**Counterweight lift-and-lock cylinder for an all-terrain crane**

**Who needs it**
- Crane hire firms rig the counterweight on site, using the crane's own hydraulics. They run and repair their cranes themselves.
- Two upright units, one on each side, drop a head through a keyhole in the stack, lock it, lift the stack and carry it.

**Targets for each unit**
- Lift 9,500 kg over 450 mm at 20 mm/s.
- Hold the load if a hose bursts.
- Within the top 200 mm of travel, the head cannot turn, even under the turning cylinder's full force.
- Bear 300 bar in either line with the head landed on the stack, as hoses get swapped.
- Report the head itself as locked or unlocked, at 24 V DC.
- Reseal it with the housing left on the crane; grease it from outside.
- Few pieces that differ between left and right.
- 150 units a year.

**Room and mass**
- Retracted: at most 620 mm above the mounting face and 430 mm below.
- At most 400 mm from the axis.
- At most 150 kg.

**Interfaces**
- Deck: 260 mm round opening, six M16 bolts on a 335 mm circle.
- Keyhole: 85 × 155 mm, in 60 mm plate.
- Oil: 300 bar, 10 l/min, two G1/2 ports, one M16 × 2 test point.
- The crane's turning cylinder: 4 kN; 16 mm trunnion sockets, 70 mm between the cheeks that hold it; 16 mm rod-eye pin; works from 170 to 500 mm between trunnion and eye.

**Environment**
- Outdoors, −25 to +60 °C, rain, mud and road salt.

**Maker**
- A crane and hydraulics works with plate cutting, machining, welding, painting and a test bench. It buys from foundries, forges, moulders, platers, and seal and bearing houses.

# The design

**What the load asks of the oil**

9,500 kg is 93 kN. At 300 bar that needs 3,100 mm² on the lifting side. A 90 mm bore with a 70 mm rod gives 2,513 mm², which is too little. 100/70 gives 4,006 mm²: 120 kN at full pressure, and 232 bar under the load. At 20 mm/s it takes 4.8 l/min to lift and 9.4 l/min to extend, within the crane's 10.

The harder case is the push. With the head landed and 300 bar under the piston, 7,854 mm² × 30 MPa = 236 kN tries to lift the unit off the deck.

**The barrel travels, the rod stands**

The usual layout fixes the barrel and hangs the head on the rod. The anti-turn guide must then sit below the cylinder. A 635 mm cylinder, 250 mm of guide and a 167 mm head make 1,052 mm, which is over the 1,050 mm allowed before there is any port.

So the rod hangs from the housing and the barrel travels. The guide now lies round the cylinder, the ports stand still and the chrome stays inside. Retracted length is 947 mm. The barrel is 120 × 100 tube, with 166 MPa of hoop stress in the bore at 300 bar. A 110 mm tube would see 316 MPa, and would yield in a test at 1.5 times the pressure.

**Hooks that cannot turn under load**

A powered lock pin needs another line and can be left out of place. A square slider cannot. It sits on the barrel's upper end and runs in a fixed square tube. Its pads bear with their full faces for the first 212 mm of stroke, with part of them to about 240 mm, and are clear at about 262 mm. Beyond that the slider stands in a second square tube, which can turn. After a quarter turn the squares line up again and the barrel can return.

Blocking further down would need about 190 mm more height, or some 750 mm above the deck. Below 262 mm only the turning cylinder holds the angle; worked by mistake, it can drop the stack. A spring-set catch must hold the rotor locked until the barrel reaches its stroke's end; where it fits has to be worked out.

A round housing with a keyed slider would also work. It needs long keyways, cut in line in two tubes, where 160 × 160 × 8 hollow section does the job as bought.

With the slider alone, the turning tube and the hooks would part company near the top. A 16 mm key along the barrel therefore runs in an acetal guide in the turning tube's mouth over the whole stroke, so lever, switch cam and hooks always agree.

**Turning them**

The lever's eye is 230 mm from the axis and the trunnion pins are 333 mm out. The turning cylinder then works from 177 to 490 mm, at an arm of 216 mm at the start and 135 mm at the end. At 4 kN that gives 865 and 540 N m.

The barrel turns at the stroke's end, pressed onto a bronze washer by 55 kN at 70 bar. With a friction of 0.1 at 42 mm radius, the washer drags with 231 N m. With the seals I expect about 320 N m, still to be tested. At 300 bar the washer alone would drag with 990 N m, so the crane must limit the extend line to 70 bar while turning.

A 10 mm dowel takes the torque into the rotor: 16° into the swing the arm peaks at 230 mm, and 920 N m at 115 mm is 8.0 kN, or 102 MPa. The rotor runs in two bronze rings above a heavy spiral circlip. The ends of the collar's slot are the lever's stops. They are milled after welding, from the guide tube's faces, so they need no adjusters.

**Where pull and push go**

Pull runs from the hooks through barrel, gland, oil, piston and rod to the port head. A split ring in the head's groove hangs it on the head block. From there the load goes down through guide tube, cap, collar and flange to the deck. The guide tube stands on a ledge in the cap, so its weld need not carry this load; only a push pulls on it. The rotor carries none of it.

Push meets a 13.8 mm flange on the port head, then the head block, then eight M12 screws through the tube. Class 10.9 screws hold about 400 kN in shear. They bear on the wall with 236,000 / (8 × 12 × 8) = 307 MPa. A 6 mm wall would see 410 MPa, above the yield of S355, so the wall is 8 mm; rolled a tenth thin, as EN 10210 allows, it sees 341 MPa.

**The rod as the oil pipe**

A hose to the travelling barrel's lower end would hang below the deck, in the stack's way. The rod is hollow instead, 70 × 40, with a 16 mm feed tube inside: the tube opens under the piston, and the space round it opens above. The rod's M64 × 2 ends seat on their end faces. If oil acts on all of the piston's upper face round the feed tube, it parts the joint with (7,854 − 201) mm² × 30 MPa = 230 kN. 2,000 N m of tightening should give about 260 kN, to be confirmed; a test at 1.5 times the pressure would part it with 344 kN, so the torque must be reworked for that.

A counterbalance cartridge screws straight into the port head, with no hose between it and the load. It is set to 320 bar, so it gives way at 128 kN.

**Making 150 sets**

Turned tube and bar, laser-cut plate and sawn section suit this number. Only two pieces are sand cast. The cap joins a square to a circle. The hammer head is 144 × 70 mm, passes the keyhole with 5.5 mm at each end, and has about 80 mm of shank for the 60 mm plate. Both are weldable cast steel; the hammer head is quenched and tempered for the cold.

Hollow section is rolled up to 1.6 mm over or under. The welded seats are cut to 162 mm for the largest tube. Head block and barrel guide are milled to each batch, and the slider's acetal pads are shimmed.

Bores, journals, slots and the mounting face are finished after welding. Outside steelwork is painted.

**Signals and grease**

Two M18 inductive switches, a quarter turn apart, look at a cam on the turning tube across 3 mm; their range is 5 mm. Their leads run round the collar to M12 plugs. Nipples on both sides of the collar feed the upper bearing, one on the side away from the fork feeds the lower ring, and one on the head block feeds the port head's seat. The lower ring's grease groove lies in the corner under the rotor, so it reaches both faces and takes only 2 mm of the guide.

**Assembly and resealing**

The rotor goes into the welded housing from below, then the thrust ring and circlip; the lever enters through the slot. Piston and port head are tightened against each other before the piston enters the barrel. The finished cylinder slides up through both tubes.

To reseal it, take off hoses, couplings and valve, the retaining ring, the split ring and eight guide screws. With the valve off, the barrel can slide down the rod, so run it right out beforehand. Without the split ring the whole cylinder, about 58 kg, would drop, so it must hang from a hoist first. For this the port head's top has an M10 hole for a lifting eye, 20 mm off the axis, beside the oil way under its middle; there the eye still passes the head block's bore. Between uses the hole is packed with grease. The cylinder then comes out downward, through the head block's bore and both tubes. The housing stays bolted to the crane.

**Check against the brief**

- Load, stroke, speed: met; 120 kN before about 3% of seal friction, 450 mm, 20 mm/s.
- Burst hose: to be tested; the cartridge is there to hold the load.
- No turning in the top 200 mm: met, to 212 mm with the pads' full faces. The turning cylinder's 865 N m presses the key on 11 × 38 mm of acetal with about 29 MPa, under half its yield at 20 °C and still below it at 60 °C. Past 262 mm, only the turning cylinder holds the hooks until the catch is fitted.
- 300 bar in either line: not yet shown; the sum holds at the M12 screws, and a test must follow. Cap, slotted collar, welds and deck bolts have yet to be worked out for the 236 kN. With the M12 holes 15 mm from the tube's end, the 8.5 mm ligaments would see 217 MPa in shear, just past yield, before friction under the screw heads helps. So the holes lie 20 mm from the end: 236,000 / (16 × 13.5 × 8) = 137 MPa.
- Signals: at 24 V DC, but not yet shown. The switches assure 0.81 × 5 = 4 mm on a flat target; whether they see the cam's rounded corner at 3 mm must be tested.
- Resealing: met. A spare barrel guide must match its tube, and pads need their shims.
- Greasing from outside: met; both bearings and the port head's seat have nipples.
- Left and right: the housing serves both, with a slot on each side. The rotor's lever holes are drilled to hand, and the switch cam is welded to another corner.
- Room: met; 562 of 620 mm above, 385 of 430 mm below, 355 of 400 mm from the axis.
- Mass: met; adding up the pieces gives about 129 of 150 kg.
- Interfaces: met, if the turning cylinder's rod is no thicker than 20 mm. At the end of the swing it runs 135 mm from the axis, inside the collar's slot. The buyer must still be asked for this rod size and for the 70 bar limit while turning.
- Environment: missed for the bearings, and to be tested for the rest. The slots are open to the weather, so water and dirt can reach the bearings. Both rings need a wiper toward the slots, at some cost in bearing length. The lower one guides the rotor over only 9 mm, and its grease groove takes 2 of them. The wipers' section and place have to be worked out, and whether they leave that ring enough must still be checked.
- Volume: the processes suit 150 a year, but the machining and welding hours aren't worked out yet.

Two more thin places: the circlip's groove leaves 3.5 mm of collar under the fork's flat, and at 300 bar the thrust washer bears 135 MPa, close to its yield. The collar's wall needs a sum under the fork's and circlip's loads, and the washer a stronger bronze or a wider face.

The model that follows has neither the catch nor the wipers yet. Both must be in before its release.

design.py (build123d, millimetres) builds the pieces and their assembly, and ends with product, the parts list, where each made piece names the folder of its shop programs. Its other words: bodies: what moves as one, the first standing still; joins: how the copies of a body hold; joints: a tree, each at 0 in the pose drawn; after: joints that move first; holds_by: the pair that keeps a setting, or hand, or load; flexible: thin and springy; stops: copies that meet at the end of a range; cables: drawn only; order: each copy with the way it comes from, and how far; show: about six seconds of the product at work; stands: false if it is held, hung or bolted down; mounted: what a wall, door or bench holds; part_of: the larger machine; carries: the load of its use; yearly: how many are made in a year; spec: the ratings, loads, sizes and flows of such a product; drives: what moves each axis; tools: tool points with their payload; tolerances: datums, sizes and fits that matter, by piece. Part 1 of 3:

FILE: design.py
"""Counterweight lift-and-lock cylinder of an all-terrain crane.

The rod hangs in the fixed housing and the barrel travels, with the hammer head at its lower end. A long key on the barrel runs in the
turning tube's guide over the whole stroke, so lever, switch cam and hooks always turn as one. Near the top of the travel a square
slider on the barrel stands in the fixed guide tube and blocks them all. Further out it stands in the turning tube alone, which the lever
swings through a quarter turn; the squares are then in line again and the barrel lifts.

The unit's frame: z along the axis from the flange's mounting face toward the ports, y toward the fork, x toward the lever.
Angles round the axis count from the fork toward the lever. A name that ends in _AT is the z of a piece's own origin."""

from collections import namedtuple
from math import cos, radians, sin, sqrt, tan

from build123d import *


# A hole: drill diameter and full depth; thread diameter, pitch and depth; countersink diameter.
Bore = namedtuple("Bore", "d depth tap pitch thread sink", defaults=(0, 0, 0, 0))
# A turned groove: root diameter, lower flank and width.
Groove = namedtuple("Groove", "root z width")
# A turned thread: major diameter, pitch, lower and upper end.
Screwed = namedtuple("Screwed", "d pitch low high")

# Axes
STROKE = 450
SWING = 90
PRESSURE, LOAD = 300, 93000  # bar, and N of counterweight
PUSH = 236000  # N: the full pressure under the piston, with the head landed on the counterweight
TILT = 8
SIDES = (0, 90, 180, 270)
BREAK = 0.5  # the chamfer on cut edges that a hand meets; the lever and the fork's plates are tumbled

# Seamless hollow sections, EN 10210 160 x 160 x 8, which are rolled up to 1.6 mm over or under. The two tubes of a unit come from one length
TUBE, TUBE_WALL, TUBE_R = 160, 8, 10
TUBE_IN = TUBE - 2 * TUBE_WALL  # set as each batch measures: head block and barrel guide are milled to it, and the slider's pads shimmed
TUBE_SEAT, TUBE_SEAT_R = 162, 10.5  # in cap and rotor, for the largest tube; the welding fixture centres it by its inside
RAMP, TUBE_MOUTH = 30, 2  # the slope of all that leads the slider in, and its width at the tubes' mouths

# Flange, for six M16 bolts; ground flat and drilled after welding
FLANGE_D, FLANGE_FLATS, FLANGE_T, FLANGE_BORE = 380, 350, 24.5, 272
BOLT_CIRCLE, BOLT_ANGLES, BOLT_HOLE = 335, range(30, 360, 60), Bore(17.5, 27, sink=17.5 + 2 * BREAK)

# Collar. It stands on the flange by its shoulder, and is welded to it inside, by a 5 mm fillet on its end, so the corner outside stays clear
COLLAR_D, COLLAR_BORE, COLLAR_TOP, COLLAR_SPIGOT, COLLAR_BEVEL = 282, 258, 160, 8, 2
COLLAR_AT = FLANGE_T - COLLAR_SPIGOT
COLLAR_L = COLLAR_TOP - COLLAR_AT
COLLAR_OUT = [(FLANGE_BORE - 1.5, 0), (FLANGE_BORE - 0.5, 0.5), (FLANGE_BORE - 0.5, COLLAR_SPIGOT), (COLLAR_D, COLLAR_SPIGOT),
              (COLLAR_D, COLLAR_L - COLLAR_BEVEL), (COLLAR_D - 2 * COLLAR_BEVEL, COLLAR_L)]
COLLAR_IN = [(COLLAR_BORE + 1, 0), (COLLAR_BORE, 0.5), (COLLAR_BORE, COLLAR_L - 1), (COLLAR_BORE + 2, COLLAR_L)]
LEVER_Z, SLOT_W, SLOT_END = 100, 28, 37
FORK_SEAT = 135
NIPPLE_Z, NIPPLE_ANGLES, NIPPLE_SEAT, NIPPLE_ROOM = 131, (90, -90), 138, 16
NIPPLE_HOLE = Bore(7, 18, 8, 1, 16.5)  # DIN 71412 M8 x 1

# Cap between collar and guide tube
CAP_H, CAP_TOP_D, CAP_CROWN_R, CAP_BLEND, CAP_NECK = 16, 248, 12, 8, 2.5
CAP_SPIGOT = 17.5  # deep, as the cap carries the load in bending from the tube's corners to the collar
CAP_LEDGE, CAP_OPENING = -8, TUBE_IN + 3  # the guide tube stands on this ledge, so that its welds need not carry the load
CAP_OPENING_R, CAP_MOUTH = 8.5, 5  # with the pads' ramps the mouth draws in a slider that is 14 degrees out of line
CAP_BEVEL = 8  # for the inner weld to the collar, which carries a push; it is filled to 1 mm short of the face that seats the radial bush
CAP_OUT = [(COLLAR_BORE - 0.4 - 2 * CAP_BEVEL, -CAP_SPIGOT), (COLLAR_BORE - 0.4, CAP_BEVEL - CAP_SPIGOT), (COLLAR_BORE - 0.4, 0), (COLLAR_D - 2 * BREAK, 0),
           (COLLAR_D, BREAK), (COLLAR_D, 1), (CAP_TOP_D, CAP_H)]

# Guide tube and head block
GUIDE_AT, GUIDE_TOP = COLLAR_TOP + CAP_LEDGE, 475  # 20 mm above the head screws, whose push would shear out a shorter end
HEAD_SCREW_Z, HEAD_SCREW_OFF = 455, 42
HEAD_SCREW_CLEAR, HEAD_SCREW_HOLE = Bore(13, 10), Bore(10.2, 21, 12, 1.75, 18)  # class 10.9: in shear they hold 400 kN
BLOCK_T, BLOCK_R = 10, 12
BLOCK_SPIGOT, BLOCK_SPIGOT_L, BLOCK_SPIGOT_R = TUBE_IN - 0.3, 33, 8
BLOCK_TOP = GUIDE_TOP + BLOCK_T
HEAD_D = 120
HEAD_KEY_W, HEAD_KEY_H, HEAD_KEY_L, HEAD_KEY_SUNK = 14, 9, 32, 5.5  # DIN 6885 A: it keeps rod and ports from turning with the barrel
KEYWAY_W, KEYWAY_TO = HEAD_KEY_W + 0.1, HEAD_D / 2 + 4

# Split ring, which hangs the port head on the block, and retaining ring, which only holds the halves together
SPLIT_D, SPLIT_ROOT, SPLIT_T, SPLIT_GAP, SPLIT_NOTCH = 155, 104, 11.5, 1, 7
RING_D, RING_T, RING_CIRCLE, RING_ANGLES = 162, 25, 148, [22.5 + 45 * k for k in range(8)]
RING_SCREW_CLEAR, RING_SCREW_HOLE = Bore(6.6, 27), Bore(5, 14, 6, 1, 11.5)
HEAD_WIPER_D, HEAD_WIPER_T = 130, 5
RING_NIP = 0.2  # the ring stands this far off the block, so that its screws clamp the split ring
RING_AT = BLOCK_TOP + RING_NIP
RING_OUT = [(RING_D - 1, 0), (RING_D, 0.5), (RING_D, RING_T - 1), (RING_D - 2, RING_T)]
RING_IN = [(SPLIT_D + 1.5, 0), (SPLIT_D + 0.5, 0.5), (SPLIT_D + 0.5, SPLIT_T - RING_NIP), (HEAD_D + 1, SPLIT_T - RING_NIP), (HEAD_D + 1, RING_T - HEAD_WIPER_T),
           (HEAD_WIPER_D, RING_T - HEAD_WIPER_T), (HEAD_WIPER_D, RING_T - 0.5), (HEAD_WIPER_D + 1, RING_T)]

# Cylinder 100 / 70, with a hollow rod
BORE, ROD_D, ROD_BORE, FEED_D, FEED_BORE = 100, 70, 40, 16, 8
ROD_THREAD_D, ROD_PITCH, ROD_THREAD_L, ROD_NOSE_D, RELIEF = 64, 2, 33, 58, 4
SOCKET_L, SOCKET_THREAD_L, FEED_SEAT_L = 56, 35, 15
ROD_GAP = 0.5  # at the rod's narrow shoulders: its end faces seat on the sockets' floors, and take the preload
ROD_END_L = SOCKET_L + ROD_GAP
BACKUP_T = 1.5  # the backing rings

# Port head
HEAD_AT, HEAD_L = 428, 134
HEAD_FLANGE_D, HEAD_FLANGE_AF = 138, 125  # it puts the cylinder's push into the head block, and its flats take a spanner
HEAD_FLOAT, SPLIT_PLAY = 0.2, 0.8  # under a push the flange meets the block well before the split ring is lifted
HEAD_FLANGE_T = GUIDE_TOP - BLOCK_SPIGOT_L - HEAD_FLOAT - HEAD_AT
HEAD_OUT = [(HEAD_FLANGE_D - 4, 0), (HEAD_FLANGE_D, 2), (HEAD_FLANGE_D, HEAD_FLANGE_T - 0.5), (HEAD_FLANGE_D - 1, HEAD_FLANGE_T), (HEAD_D - 0.2, HEAD_FLANGE_T),
            (HEAD_D - 0.2, HEAD_L - 1), (HEAD_D - 2.2, HEAD_L)]
HEAD_GROOVES = [Groove(HEAD_D - 3, HEAD_SCREW_Z - HEAD_AT - 2, 4), Groove(SPLIT_ROOT, BLOCK_TOP - HEAD_AT - SPLIT_PLAY, SPLIT_T + SPLIT_PLAY)]
PORT_Z, PORT_OFF, PORT_SEAT, GAUGE_ANGLE, GAUGE_SEAT = 112, 19, 50, -102, 56
PORT_ROOM, GAUGE_ROOM = 38, 28  # spot faces that take a socket spanner; valve and extend port share one
PORT_HOLE = Bore(19, 18, 20.96, 1.814, 15)  # ISO 1179 port G1/2
GAUGE_HOLE = Bore(11.8, 17, 13.16, 1.337, 14.5)  # ISO 1179 port G1/4
# The industry's common three-way short cavity of size 10, 7/8-14 UNF: load at the nose, line between the lands, pilot behind the thread
VALVE_HOLE, VALVE_LANDS = Bore(20.5, 20, 22.23, 1.814, 14), [Bore(19.05, 36), Bore(17.48, 47.6)]
VALVE_MOUTH_D, VALVE_MOUTH_ANGLE, VALVE_LEAD_ANGLE = 23.9, 15, 20  # ISO 11926 seat for its O-ring, and the lead-ins to its lands
VALVE_MOUTH_L, VALVE_THREAD_L = (VALVE_MOUTH_D - VALVE_HOLE.tap) / 2 / tan(radians(VALVE_MOUTH_ANGLE)), 11
VALVE_CONES = [[(VALVE_MOUTH_D, 0), (VALVE_HOLE.tap, VALVE_MOUTH_L)]] + [
    [(above.d, above.depth), (land.d, above.depth + (above.d - land.d) / 2 / tan(radians(VALVE_LEAD_ANGLE)))] for above, land in zip([VALVE_HOLE, *VALVE_LANDS], VALVE_LANDS)]
GALLERY_D = 8
LIFT_GALLERY, NOSE_GALLERY, GAUGE_GALLERY = Bore(GALLERY_D, 28), Bore(GALLERY_D, 55), Bore(7, 41)
EXTEND_ANGLE, EXTEND_FROM = 24, 32  # a radial gallery from the extend port's floor to the feed tube
EXTEND_SPOT_D, EXTEND_SPOT = 10, 8  # it starts on a spot face, whose cutter passes the port's thread
PILOT_ANGLE, PILOT_DEPTH, PILOT_HOLE = -45, 17.5, Bore(3, 23)  # from the valve's pilot chamber to that gallery
CENTRE_HOLE = Bore(10, PORT_Z + 2)
LOAD_R, LOAD_HOLE = 17, Bore(6, PORT_Z - SOCKET_L)  # from the rod's bore to the valve's nose and the gauge port
HEAD_LOCK_Z, HEAD_LOCK_HOLE = 20, Bore(6.8, 33, 8, 1.25, 31)
END_CENTRE = Bore(5, 7, sink=12)  # the turning centre in the end face
EYE_ANGLE, EYE_R, EYE_HOLE = 135, 20, Bore(8.5, 24, 10, 1.5, 19, 11)  # for an M10 lifting eye, on the side without oil ways
HEAD_KEY_Z = 34

# Hammer head and barrel
BARREL_AT, BARREL_D, BOTTOM_L = -218, 120, 15
SHANK_D, NECK_D, NECK_L, NECK_BLEND, SHANK_BLEND = 78, 90, 18, 4, 18
HOOK_Z, HOOK_D, HOOK_RIM, HOOK_SLOPE, HOOK_W = -102, 144, 19, 6, 70
NOSE_Z, NOSE_D, NOSE_W, NOSE_FROM, NOSE_DRAFT, HAMMER_ROUND = -167, 88, 20, -124, 3, 6
# Both hooks are milled flat in one plane, with their roots sunk under it, clear of the edges of an 85 x 155 keyhole
HOOK_SEAT_Z, HOOK_ROOT_X, HOOK_ROOT_R, HOOK_ROOT_SUNK = -107, 39.5, 10.5, 3.5
# A V of 50 degrees, welded right through onto the spigot as its backing and dressed flush; drawn open
WELD_ROOT_D, WELD_W = BORE + 3, 4
NECK_OUT = [(SHANK_D - 16, -NECK_L - 7), (NECK_D, -NECK_L), (BARREL_D, -WELD_W - 2)]
BOTTOM_OUT = [(BARREL_D, -WELD_W), (WELD_ROOT_D, 0), (BORE - 0.2, 0), (BORE - 0.2, BOTTOM_L - 1), (BORE - 2.2, BOTTOM_L)]

# Piston
PISTON_AT, PISTON_L, PISTON_D = BARREL_AT + BOTTOM_L, 76, BORE - 0.5
WEAR_W, WEAR_T = 9.7, 1.5  # grooves for 9.5 x 1.5 guide strip
PISTON_OUT = [(PISTON_D - 2, 0), (PISTON_D, 1), (PISTON_D, PISTON_L - 1), (PISTON_D - 2, PISTON_L)]
PISTON_WEAR = [Groove(BORE - 2 * WEAR_T, z, WEAR_W) for z in (18, 56)]
PISTON_SEAL = Groove(86, 35, 14)
PISTON_RECESS_D, PISTON_RECESS = 50, 2
PISTON_LOCK_Z, PISTON_LOCK_HOLE = PISTON_WEAR[1].z + WEAR_W / 2, Bore(6.8, 22, 8, 1.25, 20.5)
PISTON_SPANNER_HOLE, PISTON_SPANNER_R = Bore(10, 11), 37

# Rod and feed tube
ROD_AT = PISTON_AT + PISTON_L + ROD_GAP
ROD_L = HEAD_AT - ROD_GAP - ROD_AT
ROD_END = [(ROD_D - 2, 0), (ROD_THREAD_D, 0), (ROD_THREAD_D, ROD_THREAD_L - 1.5), (ROD_THREAD_D - 3, ROD_THREAD_L), (ROD_NOSE_D - 0.1, ROD_THREAD_L),
           (ROD_NOSE_D - 0.1, ROD_END_L - 2), (ROD_NOSE_D - 1.5, ROD_END_L)]
ROD_LEAD = 3
ROD_GROUND = ROD_D - 0.15  # 70 f7 with 50 um of chrome
ROD_OUT = [(d, -z) for d, z in ROD_END[::-1]] + [(ROD_GROUND, ROD_LEAD), (ROD_GROUND, ROD_L - ROD_LEAD)] + [(d, ROD_L + z) for d, z in ROD_END]
ROD_THREADS = [Screwed(ROD_THREAD_D, ROD_PITCH, -ROD_THREAD_L, -RELIEF), Screwed(ROD_THREAD_D, ROD_PITCH, ROD_L + RELIEF, ROD_L + ROD_THREAD_L)]
ROD_RELIEFS = [Groove(ROD_THREAD_D - 3, z, RELIEF) for z in (-RELIEF, ROD_L)]
ROD_SEAL_GROOVE = Groove(ROD_NOSE_D - 4.8, ROD_L + 44, 4.2 + BACKUP_T)  # O-ring 53 x 3, 90 Shore, with its backing ring, 3 mm past the socket's lead-in
ROD_PORT_Z, ROD_PORT = 10, Bore(8, 17)
FEED_AT = ROD_AT - ROD_END_L - FEED_SEAT_L + 0.3
FEED_L = ROD_L + 2 * (ROD_END_L + FEED_SEAT_L) - 0.6
FEED_END = [(FEED_D - 1.6, 0), (FEED_D - 0.1, 2), (FEED_D - 0.1, 18), (FEED_D, 19)]
FEED_GROOVES = [Groove(FEED_D - 3.2, z, 2.8 + 2 * BACKUP_T) for z in (4, FEED_L - 6.8 - 2 * BACKUP_T)]  # O-ring 12.5 x 2, 90 Shore, between two backing rings
SPACER_D, SPACER_FLAT, SPACER_T, SPACER_IN = ROD_BORE - 0.8, 13.5, 5, 40  # a star near each end centres the tube in the rod, so that it finds its seats

# Gland
WASHER_D, WASHER_BORE, WASHER_T, WASHER_SUNK = 92, ROD_D + 6, 6, 4  # the bronze face on which the gland turns against the piston
WASHER_AT = PISTON_AT + PISTON_L + STROKE
WASHER_OUT = [(WASHER_D - 0.5, 0), (WASHER_D + 0.09, 0.3), (WASHER_D + 0.09, WASHER_T - 0.8), (WASHER_D - 0.8, WASHER_T)]
WASHER_IN = [(WASHER_BORE + 1, 0), (WASHER_BORE, 0.5), (WASHER_BORE, WASHER_T)]
GLAND_AT, GLAND_PILOT_L, GLAND_THREAD_TO, GLAND_SEAT, GLAND_L = WASHER_AT + WASHER_T - WASHER_SUNK, 32, 62, 80, 92
GLAND_SEAL, GLAND_WIPER, WIPER_MOUTH = Groove(ROD_D + 10, 58, 13), Groove(ROD_D + 8, GLAND_L - 7, 5), ROD_D + 5.5  # the wiper's housing to ISO 6195 A
GLAND_THREAD_D, GLAND_PITCH, GLAND_NECK_D, GLAND_D = 105, 2, 106, 126
GLAND_PILOT_D, GLAND_PILOT_BAND = BORE - 0.05, [-0.021, 0.014]  # 100 f7 in the honed H8 bore, kept free of zinc: the gap behind the O-ring and its backing ring is 0.125 at most
GLAND_OUT = [(BORE - 2.2, 0), (GLAND_PILOT_D, 3), (GLAND_PILOT_D, GLAND_PILOT_L), (GLAND_THREAD_D - 3, GLAND_PILOT_L), (GLAND_THREAD_D, GLAND_PILOT_L + 1.5),
             (GLAND_THREAD_D, GLAND_THREAD_TO), (GLAND_NECK_D - 0.2, GLAND_THREAD_TO), (GLAND_NECK_D - 0.2, GLAND_SEAT), (GLAND_D, GLAND_SEAT),
             (GLAND_D, GLAND_L - 1), (GLAND_D - 2, GLAND_L)]
GLAND_IN = [(WASHER_D + 0.6, 0), (WASHER_D, 0.3), (WASHER_D, WASHER_SUNK), (ROD_D + 8, WASHER_SUNK), (ROD_D + 8, 16), (ROD_D + 0.5, 16), (ROD_D + 0.5, GLAND_WIPER.z + 1),
            (WIPER_MOUTH, GLAND_WIPER.z + 1), (WIPER_MOUTH, GLAND_L - 0.5), (WIPER_MOUTH + 1, GLAND_L)]
GLAND_THREAD = Screwed(GLAND_THREAD_D, GLAND_PITCH, GLAND_PILOT_L, GLAND_THREAD_TO - RELIEF)
GLAND_RELIEF = Groove(GLAND_THREAD_D - 3, GLAND_THREAD_TO - RELIEF, RELIEF)
GLAND_ORING = Groove(BORE - 5.6, 10, 5.9)  # O-ring 94 x 3.5 with its backing ring
GLAND_WEAR = [Groove(ROD_D + 2 * WEAR_T, z, WEAR_W) for z in (21, 36)]
GLAND_SPANNER_HOLE, GLAND_SPANNER_R = Bore(8, 8), 52

BARREL_L = GLAND_AT + GLAND_SEAT - BARREL_AT
SLIDER_L, SLIDER_SEAT = 50, BARREL_D - 4  # the slider's shoulder bears the full pull
BARREL_NECK = BARREL_L - (GLAND_SEAT - GLAND_THREAD_TO) - 1
BARREL_THREAD = Screwed(GLAND_THREAD_D, GLAND_PITCH, BARREL_L - GLAND_SEAT + GLAND_PILOT_L - 2, BARREL_NECK)
BARREL_RELIEF = Groove(GLAND_THREAD_D + 0.5, BARREL_THREAD.low - RELIEF, RELIEF)
BARREL_OUT = [(WELD_ROOT_D, 0), (BARREL_D, WELD_W), (BARREL_D, BARREL_L - SLIDER_L), (SLIDER_SEAT - 0.15, BARREL_L - SLIDER_L),
              (SLIDER_SEAT - 0.15, BARREL_L - 1), (SLIDER_SEAT - 2.15, BARREL_L)]
BARREL_IN = [(BORE + 1, 0), (BORE, 0.5), (BORE, BARREL_RELIEF.z - 4), (BORE + 2.5, BARREL_RELIEF.z), (GLAND_THREAD_D, BARREL_RELIEF.z), (GLAND_THREAD_D, BARREL_NECK),
             (GLAND_NECK_D, BARREL_NECK), (GLAND_NECK_D, BARREL_L - 1), (GLAND_NECK_D + 2, BARREL_L)]

# Slider and its pads
SLIDER_AT, SLIDER_W, SLIDER_CORNER, SLIDER_H = BARREL_AT + BARREL_L - SLIDER_L, 125, 10, SLIDER_L - 0.2
LEDGE_W, LEDGE_H = 136, 6  # the pads stand on this ledge, so that a blow on their ramps spares their screws
SLIDER_KEY_Z, SLIDER_KEY_ANGLES = 41, (45, 225)
SLIDER_KEY_HOLE, BARREL_KEY_HOLE = Bore(8.5, 33, 10, 1.5, 31.5), Bore(10.3, 9)
SLIDER_CORNER_R = (SLIDER_W - SLIDER_CORNER) / sqrt(2)
PAD_W, PAD_L, PAD_T, PAD_LEAD, PAD_SCREW_OFF = 104, 43, 8, 4, 40
PAD_RELIEF_W, PAD_RELIEF = 48, 3  # clears the bow of the tube's faces
SHIM_T = 1  # 0.2 to 2.5 as the tubes measure, for 1 mm of play over the pads
PAD_SCREW_Z, PAD_SCREW_SUNK = LEDGE_H + PAD_L / 2, 1.2
PAD_HOLE, PAD_SCREW_HOLE = Bore(6.6, 10, sink=13.44 + 2 * PAD_SCREW_SUNK), Bore(5, 14, 6, 1, 11.5)

# Rotor and its bearings
ROTOR_AT, ROTOR_L, ROTOR_D, ROTOR_BORE = 75, 62, 248, 204
ROTOR_HUB_D, ROTOR_HUB_L = 230, 10  # keeps the lower welds off the thrust face
ROTOR_LIP = 3  # the turning tube's corners butt on it
ROTOR_CLAMP_CIRCLE, ROTOR_CLAMP_HOLE = 217, Bore(6.6, ROTOR_L + ROTOR_HUB_L + 1)  # it is screwed down by these while its notches are milled
LEVER_T, LEVER_SEAT = 20, 115
ROTOR_OUT = [(ROTOR_HUB_D - 2, -ROTOR_HUB_L), (ROTOR_HUB_D, 1 - ROTOR_HUB_L), (ROTOR_HUB_D, 0), (ROTOR_D - 2.3, 0), (ROTOR_D - 0.3, 1), (ROTOR_D - 0.3, ROTOR_L - 1), (ROTOR_D - 2.3, ROTOR_L)]
ROTOR_IN = [(ROTOR_BORE + 2, -ROTOR_HUB_L), (ROTOR_BORE, 1 - ROTOR_HUB_L), (ROTOR_BORE, ROTOR_L - 1), (ROTOR_BORE + 2, ROTOR_L)]
ROTOR_GROOVE = Groove(2 * LEVER_SEAT, LEVER_Z - ROTOR_AT - LEVER_T / 2 - 0.6, LEVER_T + 1.2)
BEARING_D, BEARING_LIP_D, BEARING_LIP = COLLAR_BORE - 0.3, 232, 5
BUSH_L, THRUST_L = 24.5, 14
BUSH_TOP, THRUST_AT = COLLAR_TOP - CAP_SPIGOT, ROTOR_AT - BEARING_LIP
BUSH_FEED_Z, BUSH_FEED, BUSH_FEED_ANGLES = BUSH_TOP - NIPPLE_Z, Bore(4, 7), range(0, 360, 60)
BUSH_GROOVES = [Groove(BEARING_D - 2, BUSH_FEED_Z - 3, 6), Groove(ROTOR_D + 2, BUSH_FEED_Z - 2, 4)]
THRUST_FEED_Z, THRUST_FEED, THRUST_NIPPLE_ANGLE = THRUST_L / 2, Bore(3, 6), 180  # the nipple stands between the two slots
THRUST_GROOVES = [Groove(BEARING_D - 2, THRUST_FEED_Z - 2, 4), Groove(ROTOR_D + 2, BEARING_LIP, 2)]  # the inner one lies in the corner, and feeds both faces
CLIP_T, CLIP_W, CLIP_TURN_T, CLIP_GAP = 4, 12, 1.95, 10  # a heavy spiral ring: with the thrust faces it takes the turning tube's tilting moment
CLIP_GROOVE = Groove(263, THRUST_AT - CLIP_T - COLLAR_AT, CLIP_T + 0.2)  # for a ring of size 255: shallow, as it runs under the fork's flat

# Turning tube, its switch cam and the barrel's guide
TURNING_AT = -185
TURNING_L = ROTOR_AT + ROTOR_L - ROTOR_LIP - TURNING_AT
INSERT_AT, INSERT_T, INSERT_W, INSERT_R, INSERT_BORE = TURNING_AT + 1, 40, TUBE_IN - 0.3, 12, BARREL_D + 0.8
INSERT_SCREW_Z, INSERT_SCREW_OFF = -173, 36
INSERT_SCREW_CLEAR, INSERT_SCREW_HOLE = Bore(5.5, 10, sink=12.4), Bore(4.2, 16, 5, 0.8, 14)
INSERT_SCREW_SUNK = 0.6
CAM_T, CAM_LEG, CAM_W = 5, 25, 18

KEY_ANGLE, KEY_W, KEY_AT, KEY_L = 135, 16, INSERT_AT + 2, STROKE + INSERT_T
KEY_SLOT_W, KEY_SLOT_TO, KEY_WELD_ROOM = KEY_W + 1.5, BARREL_D / 2 + KEY_W, 5

# Lever
LEVER_EYE, LEVER_EYE_R, LEVER_PIN, LEVER_BUSH_D = (195, 121), 23, 16, 22
LEVER_ROOT = sqrt((SLOT_W / 2) ** 2 - (LEVER_T / 2) ** 2) - 0.05
LEVER_TAIL_R, LEVER_TAIL_END, LEVER_HEEL, LEVER_TOE = COLLAR_BORE / 2 - 1, 79, 137, 146
# The far flank bears from the land's radius outward; it runs into the neck by a fillet, and into the tail by a round relief that clears the collar's bore
LEVER_LAND, LEVER_NECK_R, LEVER_TAIL_FROM = 136, 10, 61
LEVER_TOP, LEVER_UNDER, LEVER_KNEE_IN, LEVER_KNEE_OUT, LEVER_BEND_IN, LEVER_BEND_OUT = 100, 72, 165, 184, 20, 40
LEVER_SHIN = 112
LEVER_SCREWS = [(38.5, 122), (71, 119)]  # angle, and radius of the head's seat
LEVER_SCREW_ROOM, LEVER_SCREW_CLEAR, LEVER_SCREW_HOLE = 14, Bore(9, 9), Bore(6.8, 18, 8, 1.25, 16)
LEVER_FAR = 180 - SLOT_END - SWING  # the flank that meets the slot's far end
DOWEL_D, DOWEL_L, DOWEL_PROUD = 10, 20, 10  # between the screws; it carries the torque
ROTOR_DOWEL_HOLE, LEVER_DOWEL_HOLE = Bore(DOWEL_D, 14.5), Bore(DOWEL_D + 0.1, DOWEL_PROUD + 1.5)

# Fork for the crane's turning cylinder
BASE_W, BASE_L, BASE_T, BASE_SCREW_OFF = 90, 100, 20, 32
BASE_SCREW_CLEAR, BASE_SCREW_HOLE = Bore(11, 22), Bore(8.5, 17, 10, 1.5, 15)
BASE_TOP = FORK_SEAT + BASE_T
ARM_T, ARM_GAP, ARM_EYE, ARM_R, ARM_SLOPE = 12, 70, (157, 139), 22, 31
ARM_FOOT, ARM_BACK, ARM_NECK = 44, 35, (7, 62)
ARM_CREST_X = 19
WEB_T, WEB_L, WEB_START, WEB_HOLE = 8, 154, (-17, 22), 26
PIN_AF, PIN_HEAD, PIN_COLLAR_D, PIN_COLLAR, PIN_D, PIN_TIP, PIN_SOCKET = 32, 10, 30, 2, 16, 8, Bore(10, 5)
PIN_BOSS_D, PIN_BOSS = 20, 1.5
PIN_THREAD = Screwed(20, 1.5, -ARM_T, -3)
PIN_RELIEF = Groove(17.6, -3, 3)
ARM_HOLE = Bore(18.5, 17, PIN_THREAD.d, PIN_THREAD.pitch, 15.5)

# Switches, M18 x 1 to EN 60947-5-2, on curved plates
SWITCH_Z, SWITCH_ANGLES, SWITCH_TIP, SWITCH_L, SWITCH_D, SWITCH_NUT = 49, (45, -45), 117, 44, 18, (24, 4)
PLATE_T, PLATE_W, PLATE_L, PLATE_END_R, PLATE_SCREW_ANGLE = 5, 46, 80, 36, 12.5
PLATE_R = COLLAR_D / 2 + PLATE_T
PLATE_SCREW_SUNK, NUT_SEAT_D, NUT_SEAT_SUNK = 0.3, 28, 0.8
SWITCH_CLEAR, SWITCH_HOLE = Bore(20, 15), Bore(17, 9, SWITCH_D, 1, 7.5)
PLATE_SCREW_CLEAR, PLATE_SCREW_HOLE = Bore(5.5, 7, sink=11.2 + 2 * PLATE_SCREW_SUNK), Bore(4.2, 16, 5, 0.8, 14)
LEAD_D, PLUG_D, PLUG_L = 5, 15, 45


def polar(angle, r, across=0):
    """The point at radius r and that angle, moved across toward larger angles."""
    s, c = sin(radians(angle)), cos(radians(angle))
    return (r * s + across * c, r * c - across * s)


def radial(angle, r, z, across=0):
    """A place on the side of a piece: its z points outward and its x along the axis."""
    return Location(Plane(origin=(*polar(angle, r, across), z), x_dir=(0, 0, 1), z_dir=(*polar(angle, 1), 0)))


def on_sides(r, z, off):
    """Two places on each of a square's four sides."""
    return [radial(angle, r, z, across) for angle in SIDES for across in (-off, off)]


def on_circle(d, angles, z):
    return [Pos(*polar(angle, d / 2), z) for angle in angles]


def half_section(outside, inside=None):
    """The face that is revolved: both lists give (diameter, z) from the lower end up."""
    inside = inside or [(0, outside[0][1]), (0, outside[-1][1])]
    with BuildSketch(Plane.XZ) as section:
        Polygon(*[(d / 2, z) for d, z in outside + inside[::-1]], align=None)
    return section.sketch


def groove_sections(grooves, rim):
    """The sections of grooves, from their roots to the diameter rim."""
    with BuildSketch(Plane.XZ) as sections:
        for root, z, width in grooves:
            with Locations(((root + rim) / 4, z + width / 2)):
                Rectangle(abs(rim - root) / 2, width)
    return sections.sketch


def bit(hole, flat=False, over=0):
    """The room of a hole that goes down from z = 0, begun `over` above a curved face."""
    wide = hole.tap or hole.d
    steps = [(0, -hole.depth - (0 if flat else hole.d / 2 * tan(radians(31)))), (hole.d, -hole.depth)]
    if hole.tap:
        steps += [(hole.d, -hole.thread), (wide, -hole.thread)]
    if hole.sink:
        steps.append((wide, (wide - hole.sink) / 2))
        wide = hole.sink
    steps += [(wide, z) for z in sorted({0, over})]
    with BuildPart() as room:
        revolve(half_section(steps, [(0, over)]), Axis.Z)
    return room.part


def square(width, r, z=0):
    with BuildSketch(Plane.XY.offset(z)) as sketch:
        RectangleRounded(width, width, r)
    return sketch.sketch


def mouth_room(width, r, lead, z, inward):
    """The funnel that widens a square opening by `lead` a side at z; `inward` is 1 if the opening lies above, -1 if below."""
    with BuildPart() as room:
        extrude(square(width + 2 * lead, r + lead, z), inward * lead / tan(radians(RAMP)), taper=RAMP)
    return room.part


def ring(outer, inner, length):
    with BuildPart() as part:
        revolve(half_section([(outer, 0), (outer, length)], [(inner, 0), (inner, length)]), Axis.Z)
    return part.part


UP = (Align.CENTER, Align.CENTER, Align.MIN)
DOWN = (Align.CENTER, Align.CENTER, Align.MAX)
CUT = Mode.SUBTRACT

# Hole patterns, each in its piece's coordinates
BOLT_PLACES = on_circle(BOLT_CIRCLE, BOLT_ANGLES, FLANGE_T)
BOLT_BACK_PLACES = [place * Rot(180, 0, 0) for place in on_circle(BOLT_CIRCLE, BOLT_ANGLES, 0)]
BASE_SCREW_PLACES = [radial(0, FORK_SEAT, LEVER_Z - COLLAR_AT, across) for across in (-BASE_SCREW_OFF, BASE_SCREW_OFF)]
NIPPLE_PLACES = [radial(angle, NIPPLE_SEAT, NIPPLE_Z - COLLAR_AT) for angle in NIPPLE_ANGLES]
SWITCH_PLACES = [radial(angle, COLLAR_D / 2, SWITCH_Z - COLLAR_AT) for angle in SWITCH_ANGLES]
PLATE_SCREW_ANGLES = [angle + way * PLATE_SCREW_ANGLE for angle in SWITCH_ANGLES for way in (-1, 1)]
PLATE_SCREW_PLACES = [radial(angle, COLLAR_D / 2, SWITCH_Z - COLLAR_AT) for angle in PLATE_SCREW_ANGLES]
GUIDE_SCREW_PLACES = on_sides(TUBE / 2, HEAD_SCREW_Z - GUIDE_AT, HEAD_SCREW_OFF)
GUIDE_NIPPLE_PLACE = radial(0, TUBE / 2, HEAD_SCREW_Z - GUIDE_AT)
BLOCK_SCREW_PLACES = on_sides(BLOCK_SPIGOT / 2, HEAD_SCREW_Z - GUIDE_TOP, HEAD_SCREW_OFF)
BLOCK_NIPPLE_PLACE = radial(0, BLOCK_SPIGOT / 2, HEAD_SCREW_Z - GUIDE_TOP)
EXTEND_PORT, VALVE_PORT = radial(0, PORT_SEAT, PORT_Z, PORT_OFF), radial(0, PORT_SEAT, PORT_Z, -PORT_OFF)
LIFT_PORT, GAUGE_PORT = radial(-90, PORT_SEAT, PORT_Z, PORT_OFF), radial(GAUGE_ANGLE, GAUGE_SEAT, PORT_Z)
EXTEND_PLACE, LOAD_PLACE = radial(EXTEND_ANGLE, EXTEND_FROM, PORT_Z), Pos(*polar(GAUGE_ANGLE, LOAD_R), SOCKET_L) * Rot(180, 0, 0)
PILOT_PLACE = Pos(VALVE_HOLE.d / 2 - PORT_OFF, PORT_SEAT - PILOT_DEPTH, 0) * radial(PILOT_ANGLE, 0, PORT_Z)
HEAD_LOCK_PLACE, HEAD_KEY_PLACE = radial(180, HEAD_D / 2, HEAD_LOCK_Z), radial(90, HEAD_D / 2 - HEAD_KEY_SUNK, HEAD_KEY_Z)
PISTON_LOCK_PLACE = radial(0, PISTON_D / 2, PISTON_LOCK_Z)
PISTON_SPANNER_PLACES = [place * Rot(180, 0, 0) for place in on_circle(2 * PISTON_SPANNER_R, SIDES, 0)]
GLAND_SPANNER_PLACES = on_circle(2 * GLAND_SPANNER_R, SIDES, GLAND_L)
ROD_PORT_PLACES = [radial(angle, ROD_D / 2, ROD_PORT_Z) for angle in SIDES]
BARREL_KEY_PLACES = [radial(angle, SLIDER_SEAT / 2, BARREL_L - SLIDER_L + SLIDER_KEY_Z) for angle in SLIDER_KEY_ANGLES]
SLIDER_KEY_PLACES = [radial(angle, SLIDER_CORNER_R, SLIDER_KEY_Z) for angle in SLIDER_KEY_ANGLES]
PAD_SCREW_PLACES = on_sides(SLIDER_W / 2, PAD_SCREW_Z, PAD_SCREW_OFF)
ROTOR_SCREW_PLACES = [radial(angle, LEVER_SEAT, LEVER_Z - ROTOR_AT) for angle, _ in LEVER_SCREWS]
ROTOR_CLAMP_PLACES = on_circle(ROTOR_CLAMP_CIRCLE, SIDES, ROTOR_L)
ROTOR_DOWEL_PLACE, LEVER_DOWEL_PLACE = radial(LEVER_FAR, LEVER_SEAT, LEVER_Z - ROTOR_AT), radial(LEVER_FAR, LEVER_SEAT, LEVER_T / 2) * Rot(180, 0, 0)
BUSH_FEED_PLACES = [radial(angle, BEARING_D / 2, BUSH_FEED_Z) for angle in BUSH_FEED_ANGLES]
THRUST_FEED_PLACES = [radial(angle, BEARING_D / 2, THRUST_FEED_Z) for angle in BUSH_FEED_ANGLES]
THRUST_NIPPLE_PLACE = radial(THRUST_NIPPLE_ANGLE, NIPPLE_SEAT, THRUST_AT + THRUST_FEED_Z - COLLAR_AT)
TURNING_SCREW_PLACES = on_sides(TUBE / 2, INSERT_SCREW_Z - TURNING_AT, INSERT_SCREW_OFF)
INSERT_SCREW_PLACES = on_sides(INSERT_W / 2, INSERT_SCREW_Z - INSERT_AT, INSERT_SCREW_OFF)
LEVER_SCREW_PLACES = [radial(angle, seat, LEVER_T / 2) for angle, seat in LEVER_SCREWS]
PLATE_HOLE_PLACES = [Pos(0, -COLLAR_D / 2, 0) * radial(way * PLATE_SCREW_ANGLE, PLATE_R, 0) for way in (-1, 1)]
PLATE_SWITCH_PLACE = radial(0, PLATE_T - NUT_SEAT_SUNK, 0)
WEB_HOLE_X = (BASE_SCREW_OFF - WEB_START[0]) / cos(radians(ARM_SLOPE))

# The threaded socket that takes an end of the rod and of the feed tube, as (diameter, depth)
SOCKET = [(ROD_THREAD_D + 0.4, 0), (ROD_THREAD_D, 0.2), (ROD_THREAD_D, SOCKET_THREAD_L + RELIEF), (ROD_NOSE_D + 1.6, SOCKET_THREAD_L + RELIEF), (ROD_NOSE_D, SOCKET_THREAD_L + RELIEF + 1.5),
          (ROD_NOSE_D, SOCKET_L), (FEED_D + 2.4, SOCKET_L), (FEED_D, SOCKET_L + 1.2 / tan(radians(30))), (FEED_D, SOCKET_L + FEED_SEAT_L)]
HEAD_THREAD = Screwed(ROD_THREAD_D, ROD_PITCH, 0, SOCKET_THREAD_L)
HEAD_RELIEF = Groove(ROD_THREAD_D + 0.5, SOCKET_THREAD_L, RELIEF)
PISTON_THREAD = Screwed(ROD_THREAD_D, ROD_PITCH, PISTON_L - SOCKET_THREAD_L, PISTON_L)
PISTON_RELIEF = Groove(HEAD_RELIEF.root, PISTON_THREAD.low - RELIEF, RELIEF)
PISTON_IN = [(PISTON_RECESS_D, 0), (PISTON_RECESS_D, PISTON_RECESS), (CENTRE_HOLE.d, PISTON_RECESS), (CENTRE_HOLE.d, PISTON_L - SOCKET[-1][1])] + [(d, PISTON_L - z) for d, z in SOCKET[::-1]]


def bearing_profiles(length):
    """Outside and inside of a bronze ring with a thrust lip at z = 0."""
    return ([(BEARING_D - 1.6, 0), (BEARING_D, 0.8), (BEARING_D, length - 0.8), (BEARING_D - 1.6, length)],
            [(BEARING_LIP_D + 1, 0), (BEARING_LIP_D, 0.5), (BEARING_LIP_D, BEARING_LIP), (ROTOR_D, BEARING_LIP), (ROTOR_D, length - 1), (ROTOR_D + 2, length)])


def flange_outline():
    with BuildSketch() as outline:
        Circle(FLANGE_D / 2)
        Rectangle(2 * FLANGE_D, FLANGE_FLATS, mode=Mode.INTERSECT)
        Circle(FLANGE_BORE / 2, mode=CUT)
    return outline.sketch


def make_flange():
    with BuildPart() as part:
        extrude(flange_outline(), FLANGE_T)
        chamfer(part.faces().filter_by(Plane.XY).edges(), BREAK)
        with Locations(*BOLT_PLACES, *BOLT_BACK_PLACES):
            add(bit(BOLT_HOLE), mode=CUT)
    return part.part


def make_collar():
    slot_z = LEVER_Z - COLLAR_AT
    with BuildPart() as part:
        revolve(half_section(COLLAR_OUT, COLLAR_IN), Axis.Z)
        revolve(groove_sections([CLIP_GROOVE], COLLAR_BORE - 2), Axis.Z, mode=CUT)
        # A slot on each side, so that one housing serves the crane's left and right
        for way in (1, -1):
            with BuildSketch(Plane.XY.offset(slot_z)):
                Polygon((0, 0), *[polar(way * angle, COLLAR_D) for angle in (SLOT_END, 90, 180 - SLOT_END)][::-way], align=None)
            extrude(amount=SLOT_W / 2, both=True, mode=CUT)
            with Locations(*[radial(way * angle, COLLAR_D / 2, slot_z) for angle in (SLOT_END, 180 - SLOT_END)]):
                Cylinder(SLOT_W / 2, COLLAR_D / 4, mode=CUT)
        skin = part.faces().filter_by(GeomType.CYLINDER).sort_by(SortBy.AREA).filter_by(lambda face: abs(face.radius - COLLAR_D / 2) < 0.1)
        chamfer(skin.edges().filter_by(lambda edge: abs(edge.center().Z - slot_z) < SLOT_W / 2 + 0.1), BREAK)
        # The flat that seats the fork
        with Locations(radial(0, FORK_SEAT, slot_z)):
            Box(BASE_L + 0.6, COLLAR_D, BASE_T, align=UP, mode=CUT)
        with Locations(*BASE_SCREW_PLACES):
            add(bit(BASE_SCREW_HOLE), mode=CUT)
        with Locations(*NIPPLE_PLACES, THRUST_NIPPLE_PLACE):
            Cylinder(NIPPLE_ROOM / 2, 5, align=UP, mode=CUT)
            add(bit(NIPPLE_HOLE), mode=CUT)
        with Locations(*SWITCH_PLACES):
            add(bit(SWITCH_CLEAR, over=1), mode=CUT)
        with Locations(*PLATE_SCREW_PLACES):
            add(bit(PLATE_SCREW_HOLE, over=1), mode=CUT)
    return part.part


def cap_body(profile):
    neck, neck_r = TUBE + 2 * CAP_NECK, TUBE_R + CAP_NECK
    with BuildPart() as part:
        with BuildSketch(Plane.XZ) as section:
            Polygon(*[(d / 2, z) for d, z in [(0, profile[0][1]), *profile, (0, CAP_H)]], align=None)
            fillet(section.vertices().sort_by_distance((CAP_TOP_D / 2, CAP_H, 0))[0], CAP_CROWN_R)
        revolve(axis=Axis.Z)
        with BuildSketch(Plane.XY.offset(CAP_H)):
            RectangleRounded(neck + 2 * CAP_BLEND, neck + 2 * CAP_BLEND, neck_r + CAP_BLEND)
        extrude(amount=CAP_BLEND)
        with BuildLine(Plane.XY.offset(CAP_H + CAP_BLEND)) as rim:
            half = neck / 2 + CAP_BLEND
            FilletPolyline((half, half), (-half, half), (-half, -half), (half, -half), radius=neck_r + CAP_BLEND, close=True)
        with BuildSketch(Plane(origin=rim.wire() @ 0, z_dir=rim.wire() % 0)):
            Circle(CAP_BLEND)
        sweep(path=rim.wire(), mode=CUT)
    return part.part


def make_cap():
    with BuildPart() as part:
        add(cap_body(CAP_OUT))
        extrude(square(CAP_OPENING, CAP_OPENING_R, -CAP_SPIGOT), CAP_SPIGOT, mode=CUT)
        extrude(square(TUBE_SEAT, TUBE_SEAT_R, CAP_LEDGE), CAP_H + CAP_BLEND - CAP_LEDGE, mode=CUT)
        chamfer(part.faces().sort_by(Axis.Z)[-1].inner_wires()[0].edges(), BREAK)
        add(mouth_room(CAP_OPENING, CAP_OPENING_R, CAP_MOUTH, -CAP_SPIGOT, 1), mode=CUT)
    return part.part


def hollow_section(length):
    """With the slider's mouth at z = 0."""
    with BuildPart() as part:
        extrude(square(TUBE, TUBE_R), length)
        extrude(square(TUBE_IN, TUBE_R - TUBE_WALL), length, mode=CUT)
        add(mouth_room(TUBE_IN, TUBE_R - TUBE_WALL, TUBE_MOUTH, 0, 1), mode=CUT)
    return part.part


def make_guide_tube():
    with BuildPart() as part:
        add(hollow_section(GUIDE_TOP - GUIDE_AT))
        with Locations(*GUIDE_SCREW_PLACES):
            add(bit(HEAD_SCREW_CLEAR), mode=CUT)
        with Locations(GUIDE_NIPPLE_PLACE):
            Cylinder(NIPPLE_ROOM / 2, TUBE_WALL, align=DOWN, mode=CUT)
    return part.part


def make_head_block():
    with BuildPart() as part:
        with BuildSketch():
            RectangleRounded(TUBE, TUBE, BLOCK_R)
        extrude(amount=BLOCK_T)
        with BuildSketch():
            RectangleRounded(BLOCK_SPIGOT, BLOCK_SPIGOT, BLOCK_SPIGOT_R)
        extrude(amount=-BLOCK_SPIGOT_L)
        Hole(HEAD_D / 2)
        ends = part.faces().sort_by(Axis.Z)
        chamfer(ends[0].edges() + ends[-1].edges(), 1)
        with Locations((HEAD_D / 2, 0, 0)):
            Box(2 * KEYWAY_TO - HEAD_D, KEYWAY_W, 3 * BLOCK_SPIGOT_L, mode=CUT)
        with Locations(*BLOCK_SCREW_PLACES):
            add(bit(HEAD_SCREW_HOLE), mode=CUT)
        with Locations(BLOCK_NIPPLE_PLACE):
            add(bit(NIPPLE_HOLE), mode=CUT)
        with Locations(*on_circle(RING_CIRCLE, RING_ANGLES, BLOCK_T)):
            add(bit(RING_SCREW_HOLE), mode=CUT)
    return part.part


def split_ring_outline():
    with BuildSketch() as outline:
        Circle(SPLIT_D / 2)
        Circle(SPLIT_ROOT / 2 + 0.3, mode=CUT)
        # The ring's screws pass through open notches
        with PolarLocations((RING_CIRCLE + SPLIT_NOTCH) / 2, len(RING_ANGLES), RING_ANGLES[0]):
            SlotCenterToCenter(SPLIT_NOTCH, SPLIT_NOTCH, mode=CUT)
        split(bisect_by=Plane.YZ.offset(SPLIT_GAP / 2))
    return outline.sketch


def make_split_ring():
    with BuildPart() as part:
        extrude(split_ring_outline(), SPLIT_T)
    return part.part


def make_retaining_ring():
    with BuildPart() as part:
        revolve(half_section(RING_OUT, RING_IN), Axis.Z)
        Box(TUBE, TUBE, RING_T, align=UP, mode=Mode.INTERSECT)
        with Locations(*on_circle(RING_CIRCLE, RING_ANGLES, RING_T)):
            add(bit(RING_SCREW_CLEAR), mode=CUT)
    return part.part


def valve_cavity():
    """From the seat down: the O-ring's cone, the thread, and two lands, each with its lead-in."""
    mouth, upper, lower = VALVE_CONES
    steps = mouth + [(VALVE_HOLE.tap, VALVE_HOLE.thread), (VALVE_HOLE.d, VALVE_HOLE.thread)] + upper + lower
    with BuildPart() as room:
        revolve(half_section([(d, -depth) for d, depth in (steps + [VALVE_LANDS[-1][:2]])[::-1]]), Axis.Z)
    return room.part


def make_port_head():
    with BuildPart() as part:
        revolve(half_section(HEAD_OUT, SOCKET + [(0, SOCKET[-1][1]), (0, HEAD_L)]), Axis.Z)
        revolve(groove_sections(HEAD_GROOVES, HEAD_D + 2), Axis.Z, mode=CUT)
        revolve(groove_sections([HEAD_RELIEF], ROD_THREAD_D - 2), Axis.Z, mode=CUT)
        Box(HEAD_FLANGE_D + 2, HEAD_FLANGE_AF, HEAD_L, align=UP, mode=Mode.INTERSECT)
        with BuildSketch(Plane(radial(0, PORT_SEAT, PORT_Z))):
            SlotCenterToCenter(2 * PORT_OFF, PORT_ROOM, rotation=90)
        extrude(amount=HEAD_D / 2 - PORT_SEAT, mode=CUT)
        # Extend: the port, its gallery and the centre hole to the feed tube, and the valve's pilot
        with Locations(EXTEND_PORT):
            add(bit(PORT_HOLE, flat=True), mode=CUT)
        with Locations(EXTEND_PLACE):
            Cylinder(EXTEND_SPOT_D / 2, EXTEND_SPOT, align=UP, mode=CUT)
            add(bit(Bore(GALLERY_D, EXTEND_FROM), flat=True), mode=CUT)
        with Locations(Rot(180, 0, 0)):
            add(bit(CENTRE_HOLE), mode=CUT)
        with Locations(PILOT_PLACE):
            add(bit(PILOT_HOLE, over=PILOT_HOLE.d), mode=CUT)
        # Lift: the port opens between the valve's lands; its nose leads to the rod's bore and to the gauge port
        for place, room, hole, gallery in ((LIFT_PORT, PORT_ROOM, PORT_HOLE, LIFT_GALLERY), (GAUGE_PORT, GAUGE_ROOM, GAUGE_HOLE, GAUGE_GALLERY)):
            with Locations(place):
                Cylinder(room / 2, HEAD_D / 2 - PORT_SEAT, align=UP, mode=CUT)
                add(bit(hole, flat=True), mode=CUT)
                add(bit(gallery), mode=CUT)
        with Locations(VALVE_PORT):
            add(valve_cavity(), mode=CUT)
            add(bit(NOSE_GALLERY), mode=CUT)
        with Locations(LOAD_PLACE):
            add(bit(LOAD_HOLE, over=1), mode=CUT)
        with Locations(HEAD_LOCK_PLACE):
            add(bit(HEAD_LOCK_HOLE), mode=CUT)
        with BuildSketch(Plane(HEAD_KEY_PLACE)):
            SlotOverall(HEAD_KEY_L + 0.2, HEAD_KEY_W)
        extrude(amount=HEAD_KEY_H, mode=CUT)
        with Locations((0, 0, HEAD_L)):
            add(bit(END_CENTRE), mode=CUT)
        with Locations(*on_circle(2 * EYE_R, [EYE_ANGLE], HEAD_L)):
            add(bit(EYE_HOLE), mode=CUT)
    return part.part


def make_rod():
    with BuildPart() as part:
        revolve(half_section(ROD_OUT, [(ROD_BORE, -ROD_END_L), (ROD_BORE, ROD_L + ROD_END_L)]), Axis.Z)
        revolve(groove_sections(ROD_RELIEFS + [ROD_SEAL_GROOVE], ROD_THREAD_D + 1), Axis.Z, mode=CUT)
        with Locations(*ROD_PORT_PLACES):
            add(bit(ROD_PORT, over=1), mode=CUT)
    return part.part


def make_feed_tube():
    with BuildPart() as part:
        revolve(half_section(FEED_END + [(d, FEED_L - z) for d, z in FEED_END[::-1]], [(FEED_BORE, 0), (FEED_BORE, FEED_L)]), Axis.Z)
        revolve(groove_sections(FEED_GROOVES, FEED_D + 2), Axis.Z, mode=CUT)
    return part.part


def spacer_outline():
    with BuildSketch() as outline:
        Circle(SPACER_D / 2)
        RegularPolygon(SPACER_FLAT, 3, major_radius=False, mode=Mode.INTERSECT)
        Circle(FEED_D / 2 + 0.05, mode=CUT)
    return outline.sketch


def make_feed_spacer():
    with BuildPart() as part:
        extrude(spacer_outline(), SPACER_T)
    return part.part


def make_piston():
    with BuildPart() as part:
        revolve(half_section(PISTON_OUT, PISTON_IN), Axis.Z)
        revolve(groove_sections(PISTON_WEAR + [PISTON_SEAL], BORE), Axis.Z, mode=CUT)
        revolve(groove_sections([PISTON_RELIEF], ROD_THREAD_D - 2), Axis.Z, mode=CUT)
        with Locations(PISTON_LOCK_PLACE):
            add(bit(PISTON_LOCK_HOLE), mode=CUT)
        with Locations(*PISTON_SPANNER_PLACES):
            add(bit(PISTON_SPANNER_HOLE), mode=CUT)
    return part.part


def make_barrel():
    with BuildPart() as part:
        revolve(half_section(BARREL_OUT, BARREL_IN), Axis.Z)
        revolve(groove_sections([BARREL_RELIEF], BORE), Axis.Z, mode=CUT)
        with Locations(*BARREL_KEY_PLACES):
            add(bit(BARREL_KEY_HOLE), mode=CUT)
    return part.part


def make_barrel_key():
    with BuildPart() as part:
        Box(KEY_W, KEY_W, KEY_L, align=UP)
    return part.part

def hammer_body():
    """Shank and hooks: a round head, narrowed to the keyhole's width and tapered to its nose."""
    drop = (HOOK_D - SHANK_D) / 2 * tan(radians(HOOK_SLOPE))
    tip = NOSE_Z + NOSE_D / 2 * tan(radians(NOSE_DRAFT))
    with BuildPart() as part:
        with BuildSketch(Plane.XZ) as section:
            Polygon((0, NOSE_Z), (NOSE_D / 2, tip), (HOOK_D / 2, HOOK_Z - HOOK_RIM), (HOOK_D / 2, HOOK_Z - drop), (SHANK_D / 2, HOOK_Z), (SHANK_D / 2, 0), (0, 0), align=None)
            fillet(section.vertices().sort_by_distance((SHANK_D / 2, HOOK_Z, 0))[0], SHANK_BLEND)
            fillet(section.vertices().filter_by(lambda v: v.X > NOSE_D / 2 - 1 and v.Y < HOOK_Z - drop + 0.1), HAMMER_ROUND + 1)
        revolve(axis=Axis.Z)
        with BuildSketch(Plane.YZ) as side:
            Polygon((-NOSE_W / 2, NOSE_Z), (NOSE_W / 2, NOSE_Z), (HOOK_W / 2, NOSE_FROM), (HOOK_W / 2, 0), (-HOOK_W / 2, 0), (-HOOK_W / 2, NOSE_FROM), align=None)
            fillet(side.vertices().group_by(Axis.Y)[1], SHANK_BLEND)
        extrude(amount=HOOK_D, both=True, mode=Mode.INTERSECT)
        fillet(part.edges(Select.NEW).filter_by(lambda edge: edge.center().Z < -1), HAMMER_ROUND)
    return part.part


def hammer_with(bottom):
    """The body, blended into the barrel's bottom."""
    with BuildPart() as part:
        add(hammer_body())
        revolve(half_section(bottom), Axis.Z)
        fillet(part.edges(Select.NEW), NECK_BLEND)
    return part.part


def make_hammer_head():
    with BuildPart() as part:
        add(hammer_with(NECK_OUT + BOTTOM_OUT))
        with BuildSketch(Plane.XZ):
            with Locations((HOOK_ROOT_X, HOOK_SEAT_Z - HOOK_ROOT_SUNK)):
                RectangleRounded(2 * HOOK_ROOT_R + 0.02, 2 * SHANK_BLEND, HOOK_ROOT_R, align=(Align.MIN, Align.MIN))
            with Locations((HOOK_ROOT_X + HOOK_ROOT_R, HOOK_SEAT_Z)):
                Rectangle(HOOK_D / 2, SHANK_BLEND, align=(Align.MIN, Align.MIN))
            mirror(about=Plane.YZ)
        extrude(amount=HOOK_W, both=True, mode=CUT)
    return part.part


def make_gland():
    with BuildPart() as part:
        revolve(half_section(GLAND_OUT, GLAND_IN), Axis.Z)
        revolve(groove_sections([GLAND_ORING, GLAND_RELIEF], GLAND_NECK_D), Axis.Z, mode=CUT)
        revolve(groove_sections(GLAND_WEAR + [GLAND_SEAL, GLAND_WIPER], ROD_D), Axis.Z, mode=CUT)
        with Locations(*GLAND_SPANNER_PLACES):
            add(bit(GLAND_SPANNER_HOLE), mode=CUT)
    return part.part


def make_thrust_washer():
    with BuildPart() as part:
        revolve(half_section(WASHER_OUT, WASHER_IN), Axis.Z)
    return part.part


def slider_outline(width):
    with BuildSketch() as outline:
        Rectangle(width, width)
        chamfer(outline.vertices(), SLIDER_CORNER + width - SLIDER_W)
    return outline.sketch


def make_slider():
    with BuildPart() as part:
        extrude(slider_outline(SLIDER_W), SLIDER_H)
        extrude(slider_outline(LEDGE_W), LEDGE_H)
        Hole(SLIDER_SEAT / 2)
        chamfer(part.edges().filter_by(GeomType.CIRCLE), 0.3)
        with Locations(*PAD_SCREW_PLACES):
            add(bit(PAD_SCREW_HOLE), mode=CUT)
        with Locations(*SLIDER_KEY_PLACES):
            add(bit(SLIDER_KEY_HOLE), mode=CUT)
    return part.part


def make_slider_pad():
    half, ramp = PAD_L / 2, PAD_LEAD / tan(radians(RAMP))
    with BuildPart() as part:
        with BuildSketch(Plane.XZ):
            Polygon((-half, 0), (half, 0), (half, PAD_T - PAD_LEAD), (half - ramp, PAD_T), (ramp - half, PAD_T), (-half, PAD_T - PAD_LEAD), align=None)
        extrude(amount=PAD_W / 2, both=True)
        with Locations((0, 0, PAD_T)):
            Box(PAD_L, PAD_RELIEF_W, PAD_RELIEF, align=DOWN, mode=CUT)
        with Locations((0, -PAD_SCREW_OFF, PAD_T), (0, PAD_SCREW_OFF, PAD_T)):
            add(bit(PAD_HOLE), mode=CUT)
    return part.part


def shim_outline():
    with BuildSketch() as outline:
        RectangleRounded(PAD_L - 2, PAD_W, 2)
        with Locations((0, -PAD_SCREW_OFF), (0, PAD_SCREW_OFF)):
            Circle(PAD_HOLE.d / 2, mode=CUT)
    return outline.sketch


def make_pad_shim():
    with BuildPart() as part:
        extrude(shim_outline(), SHIM_T)
    return part.part


def make_rotor():
    with BuildPart() as part:
        revolve(half_section(ROTOR_OUT, ROTOR_IN), Axis.Z)
        revolve(groove_sections([ROTOR_GROOVE], ROTOR_D), Axis.Z, mode=CUT)
        chamfer(part.edges(Select.NEW).filter_by(GeomType.CIRCLE).group_by(SortBy.RADIUS)[-1], BREAK)
        # Four notches take the turning tube's corners
        extrude(square(TUBE_SEAT, TUBE_SEAT_R, ROTOR_L - ROTOR_LIP), -ROTOR_L - ROTOR_HUB_L, mode=CUT)
        with Locations(*ROTOR_CLAMP_PLACES):
            add(bit(ROTOR_CLAMP_HOLE), mode=CUT)
        with Locations(*ROTOR_SCREW_PLACES):
            add(bit(LEVER_SCREW_HOLE, over=1), mode=CUT)
        with Locations(ROTOR_DOWEL_PLACE):
            add(bit(ROTOR_DOWEL_HOLE, over=1), mode=CUT)
    return part.part


def make_radial_bush():
    with BuildPart() as part:
        revolve(half_section(*bearing_profiles(BUSH_L)), Axis.Z)
        revolve(groove_sections(BUSH_GROOVES[:1], COLLAR_BORE), Axis.Z, mode=CUT)
        revolve(groove_sections(BUSH_GROOVES[1:], ROTOR_D - 1), Axis.Z, mode=CUT)
        with Locations(*BUSH_FEED_PLACES):
            add(bit(BUSH_FEED), mode=CUT)
    return part.part


def make_thrust_ring():
    with BuildPart() as part:
        revolve(half_section(*bearing_profiles(THRUST_L)), Axis.Z)
        revolve(groove_sections(THRUST_GROOVES[:1], COLLAR_BORE), Axis.Z, mode=CUT)
        revolve(groove_sections(THRUST_GROOVES[1:], ROTOR_D - 1), Axis.Z, mode=CUT)
        with Locations(*THRUST_FEED_PLACES):
            add(bit(THRUST_FEED), mode=CUT)
    return part.part


def make_turning_tube():
    with BuildPart() as part:
        with Locations(Pos(0, 0, TURNING_L) * Rot(180, 0, 0)):
            add(hollow_section(TURNING_L))
        chamfer(part.faces().sort_by(Axis.Z)[0].edges(), BREAK)
        with Locations(*TURNING_SCREW_PLACES):
            add(bit(INSERT_SCREW_CLEAR), mode=CUT)
    return part.part
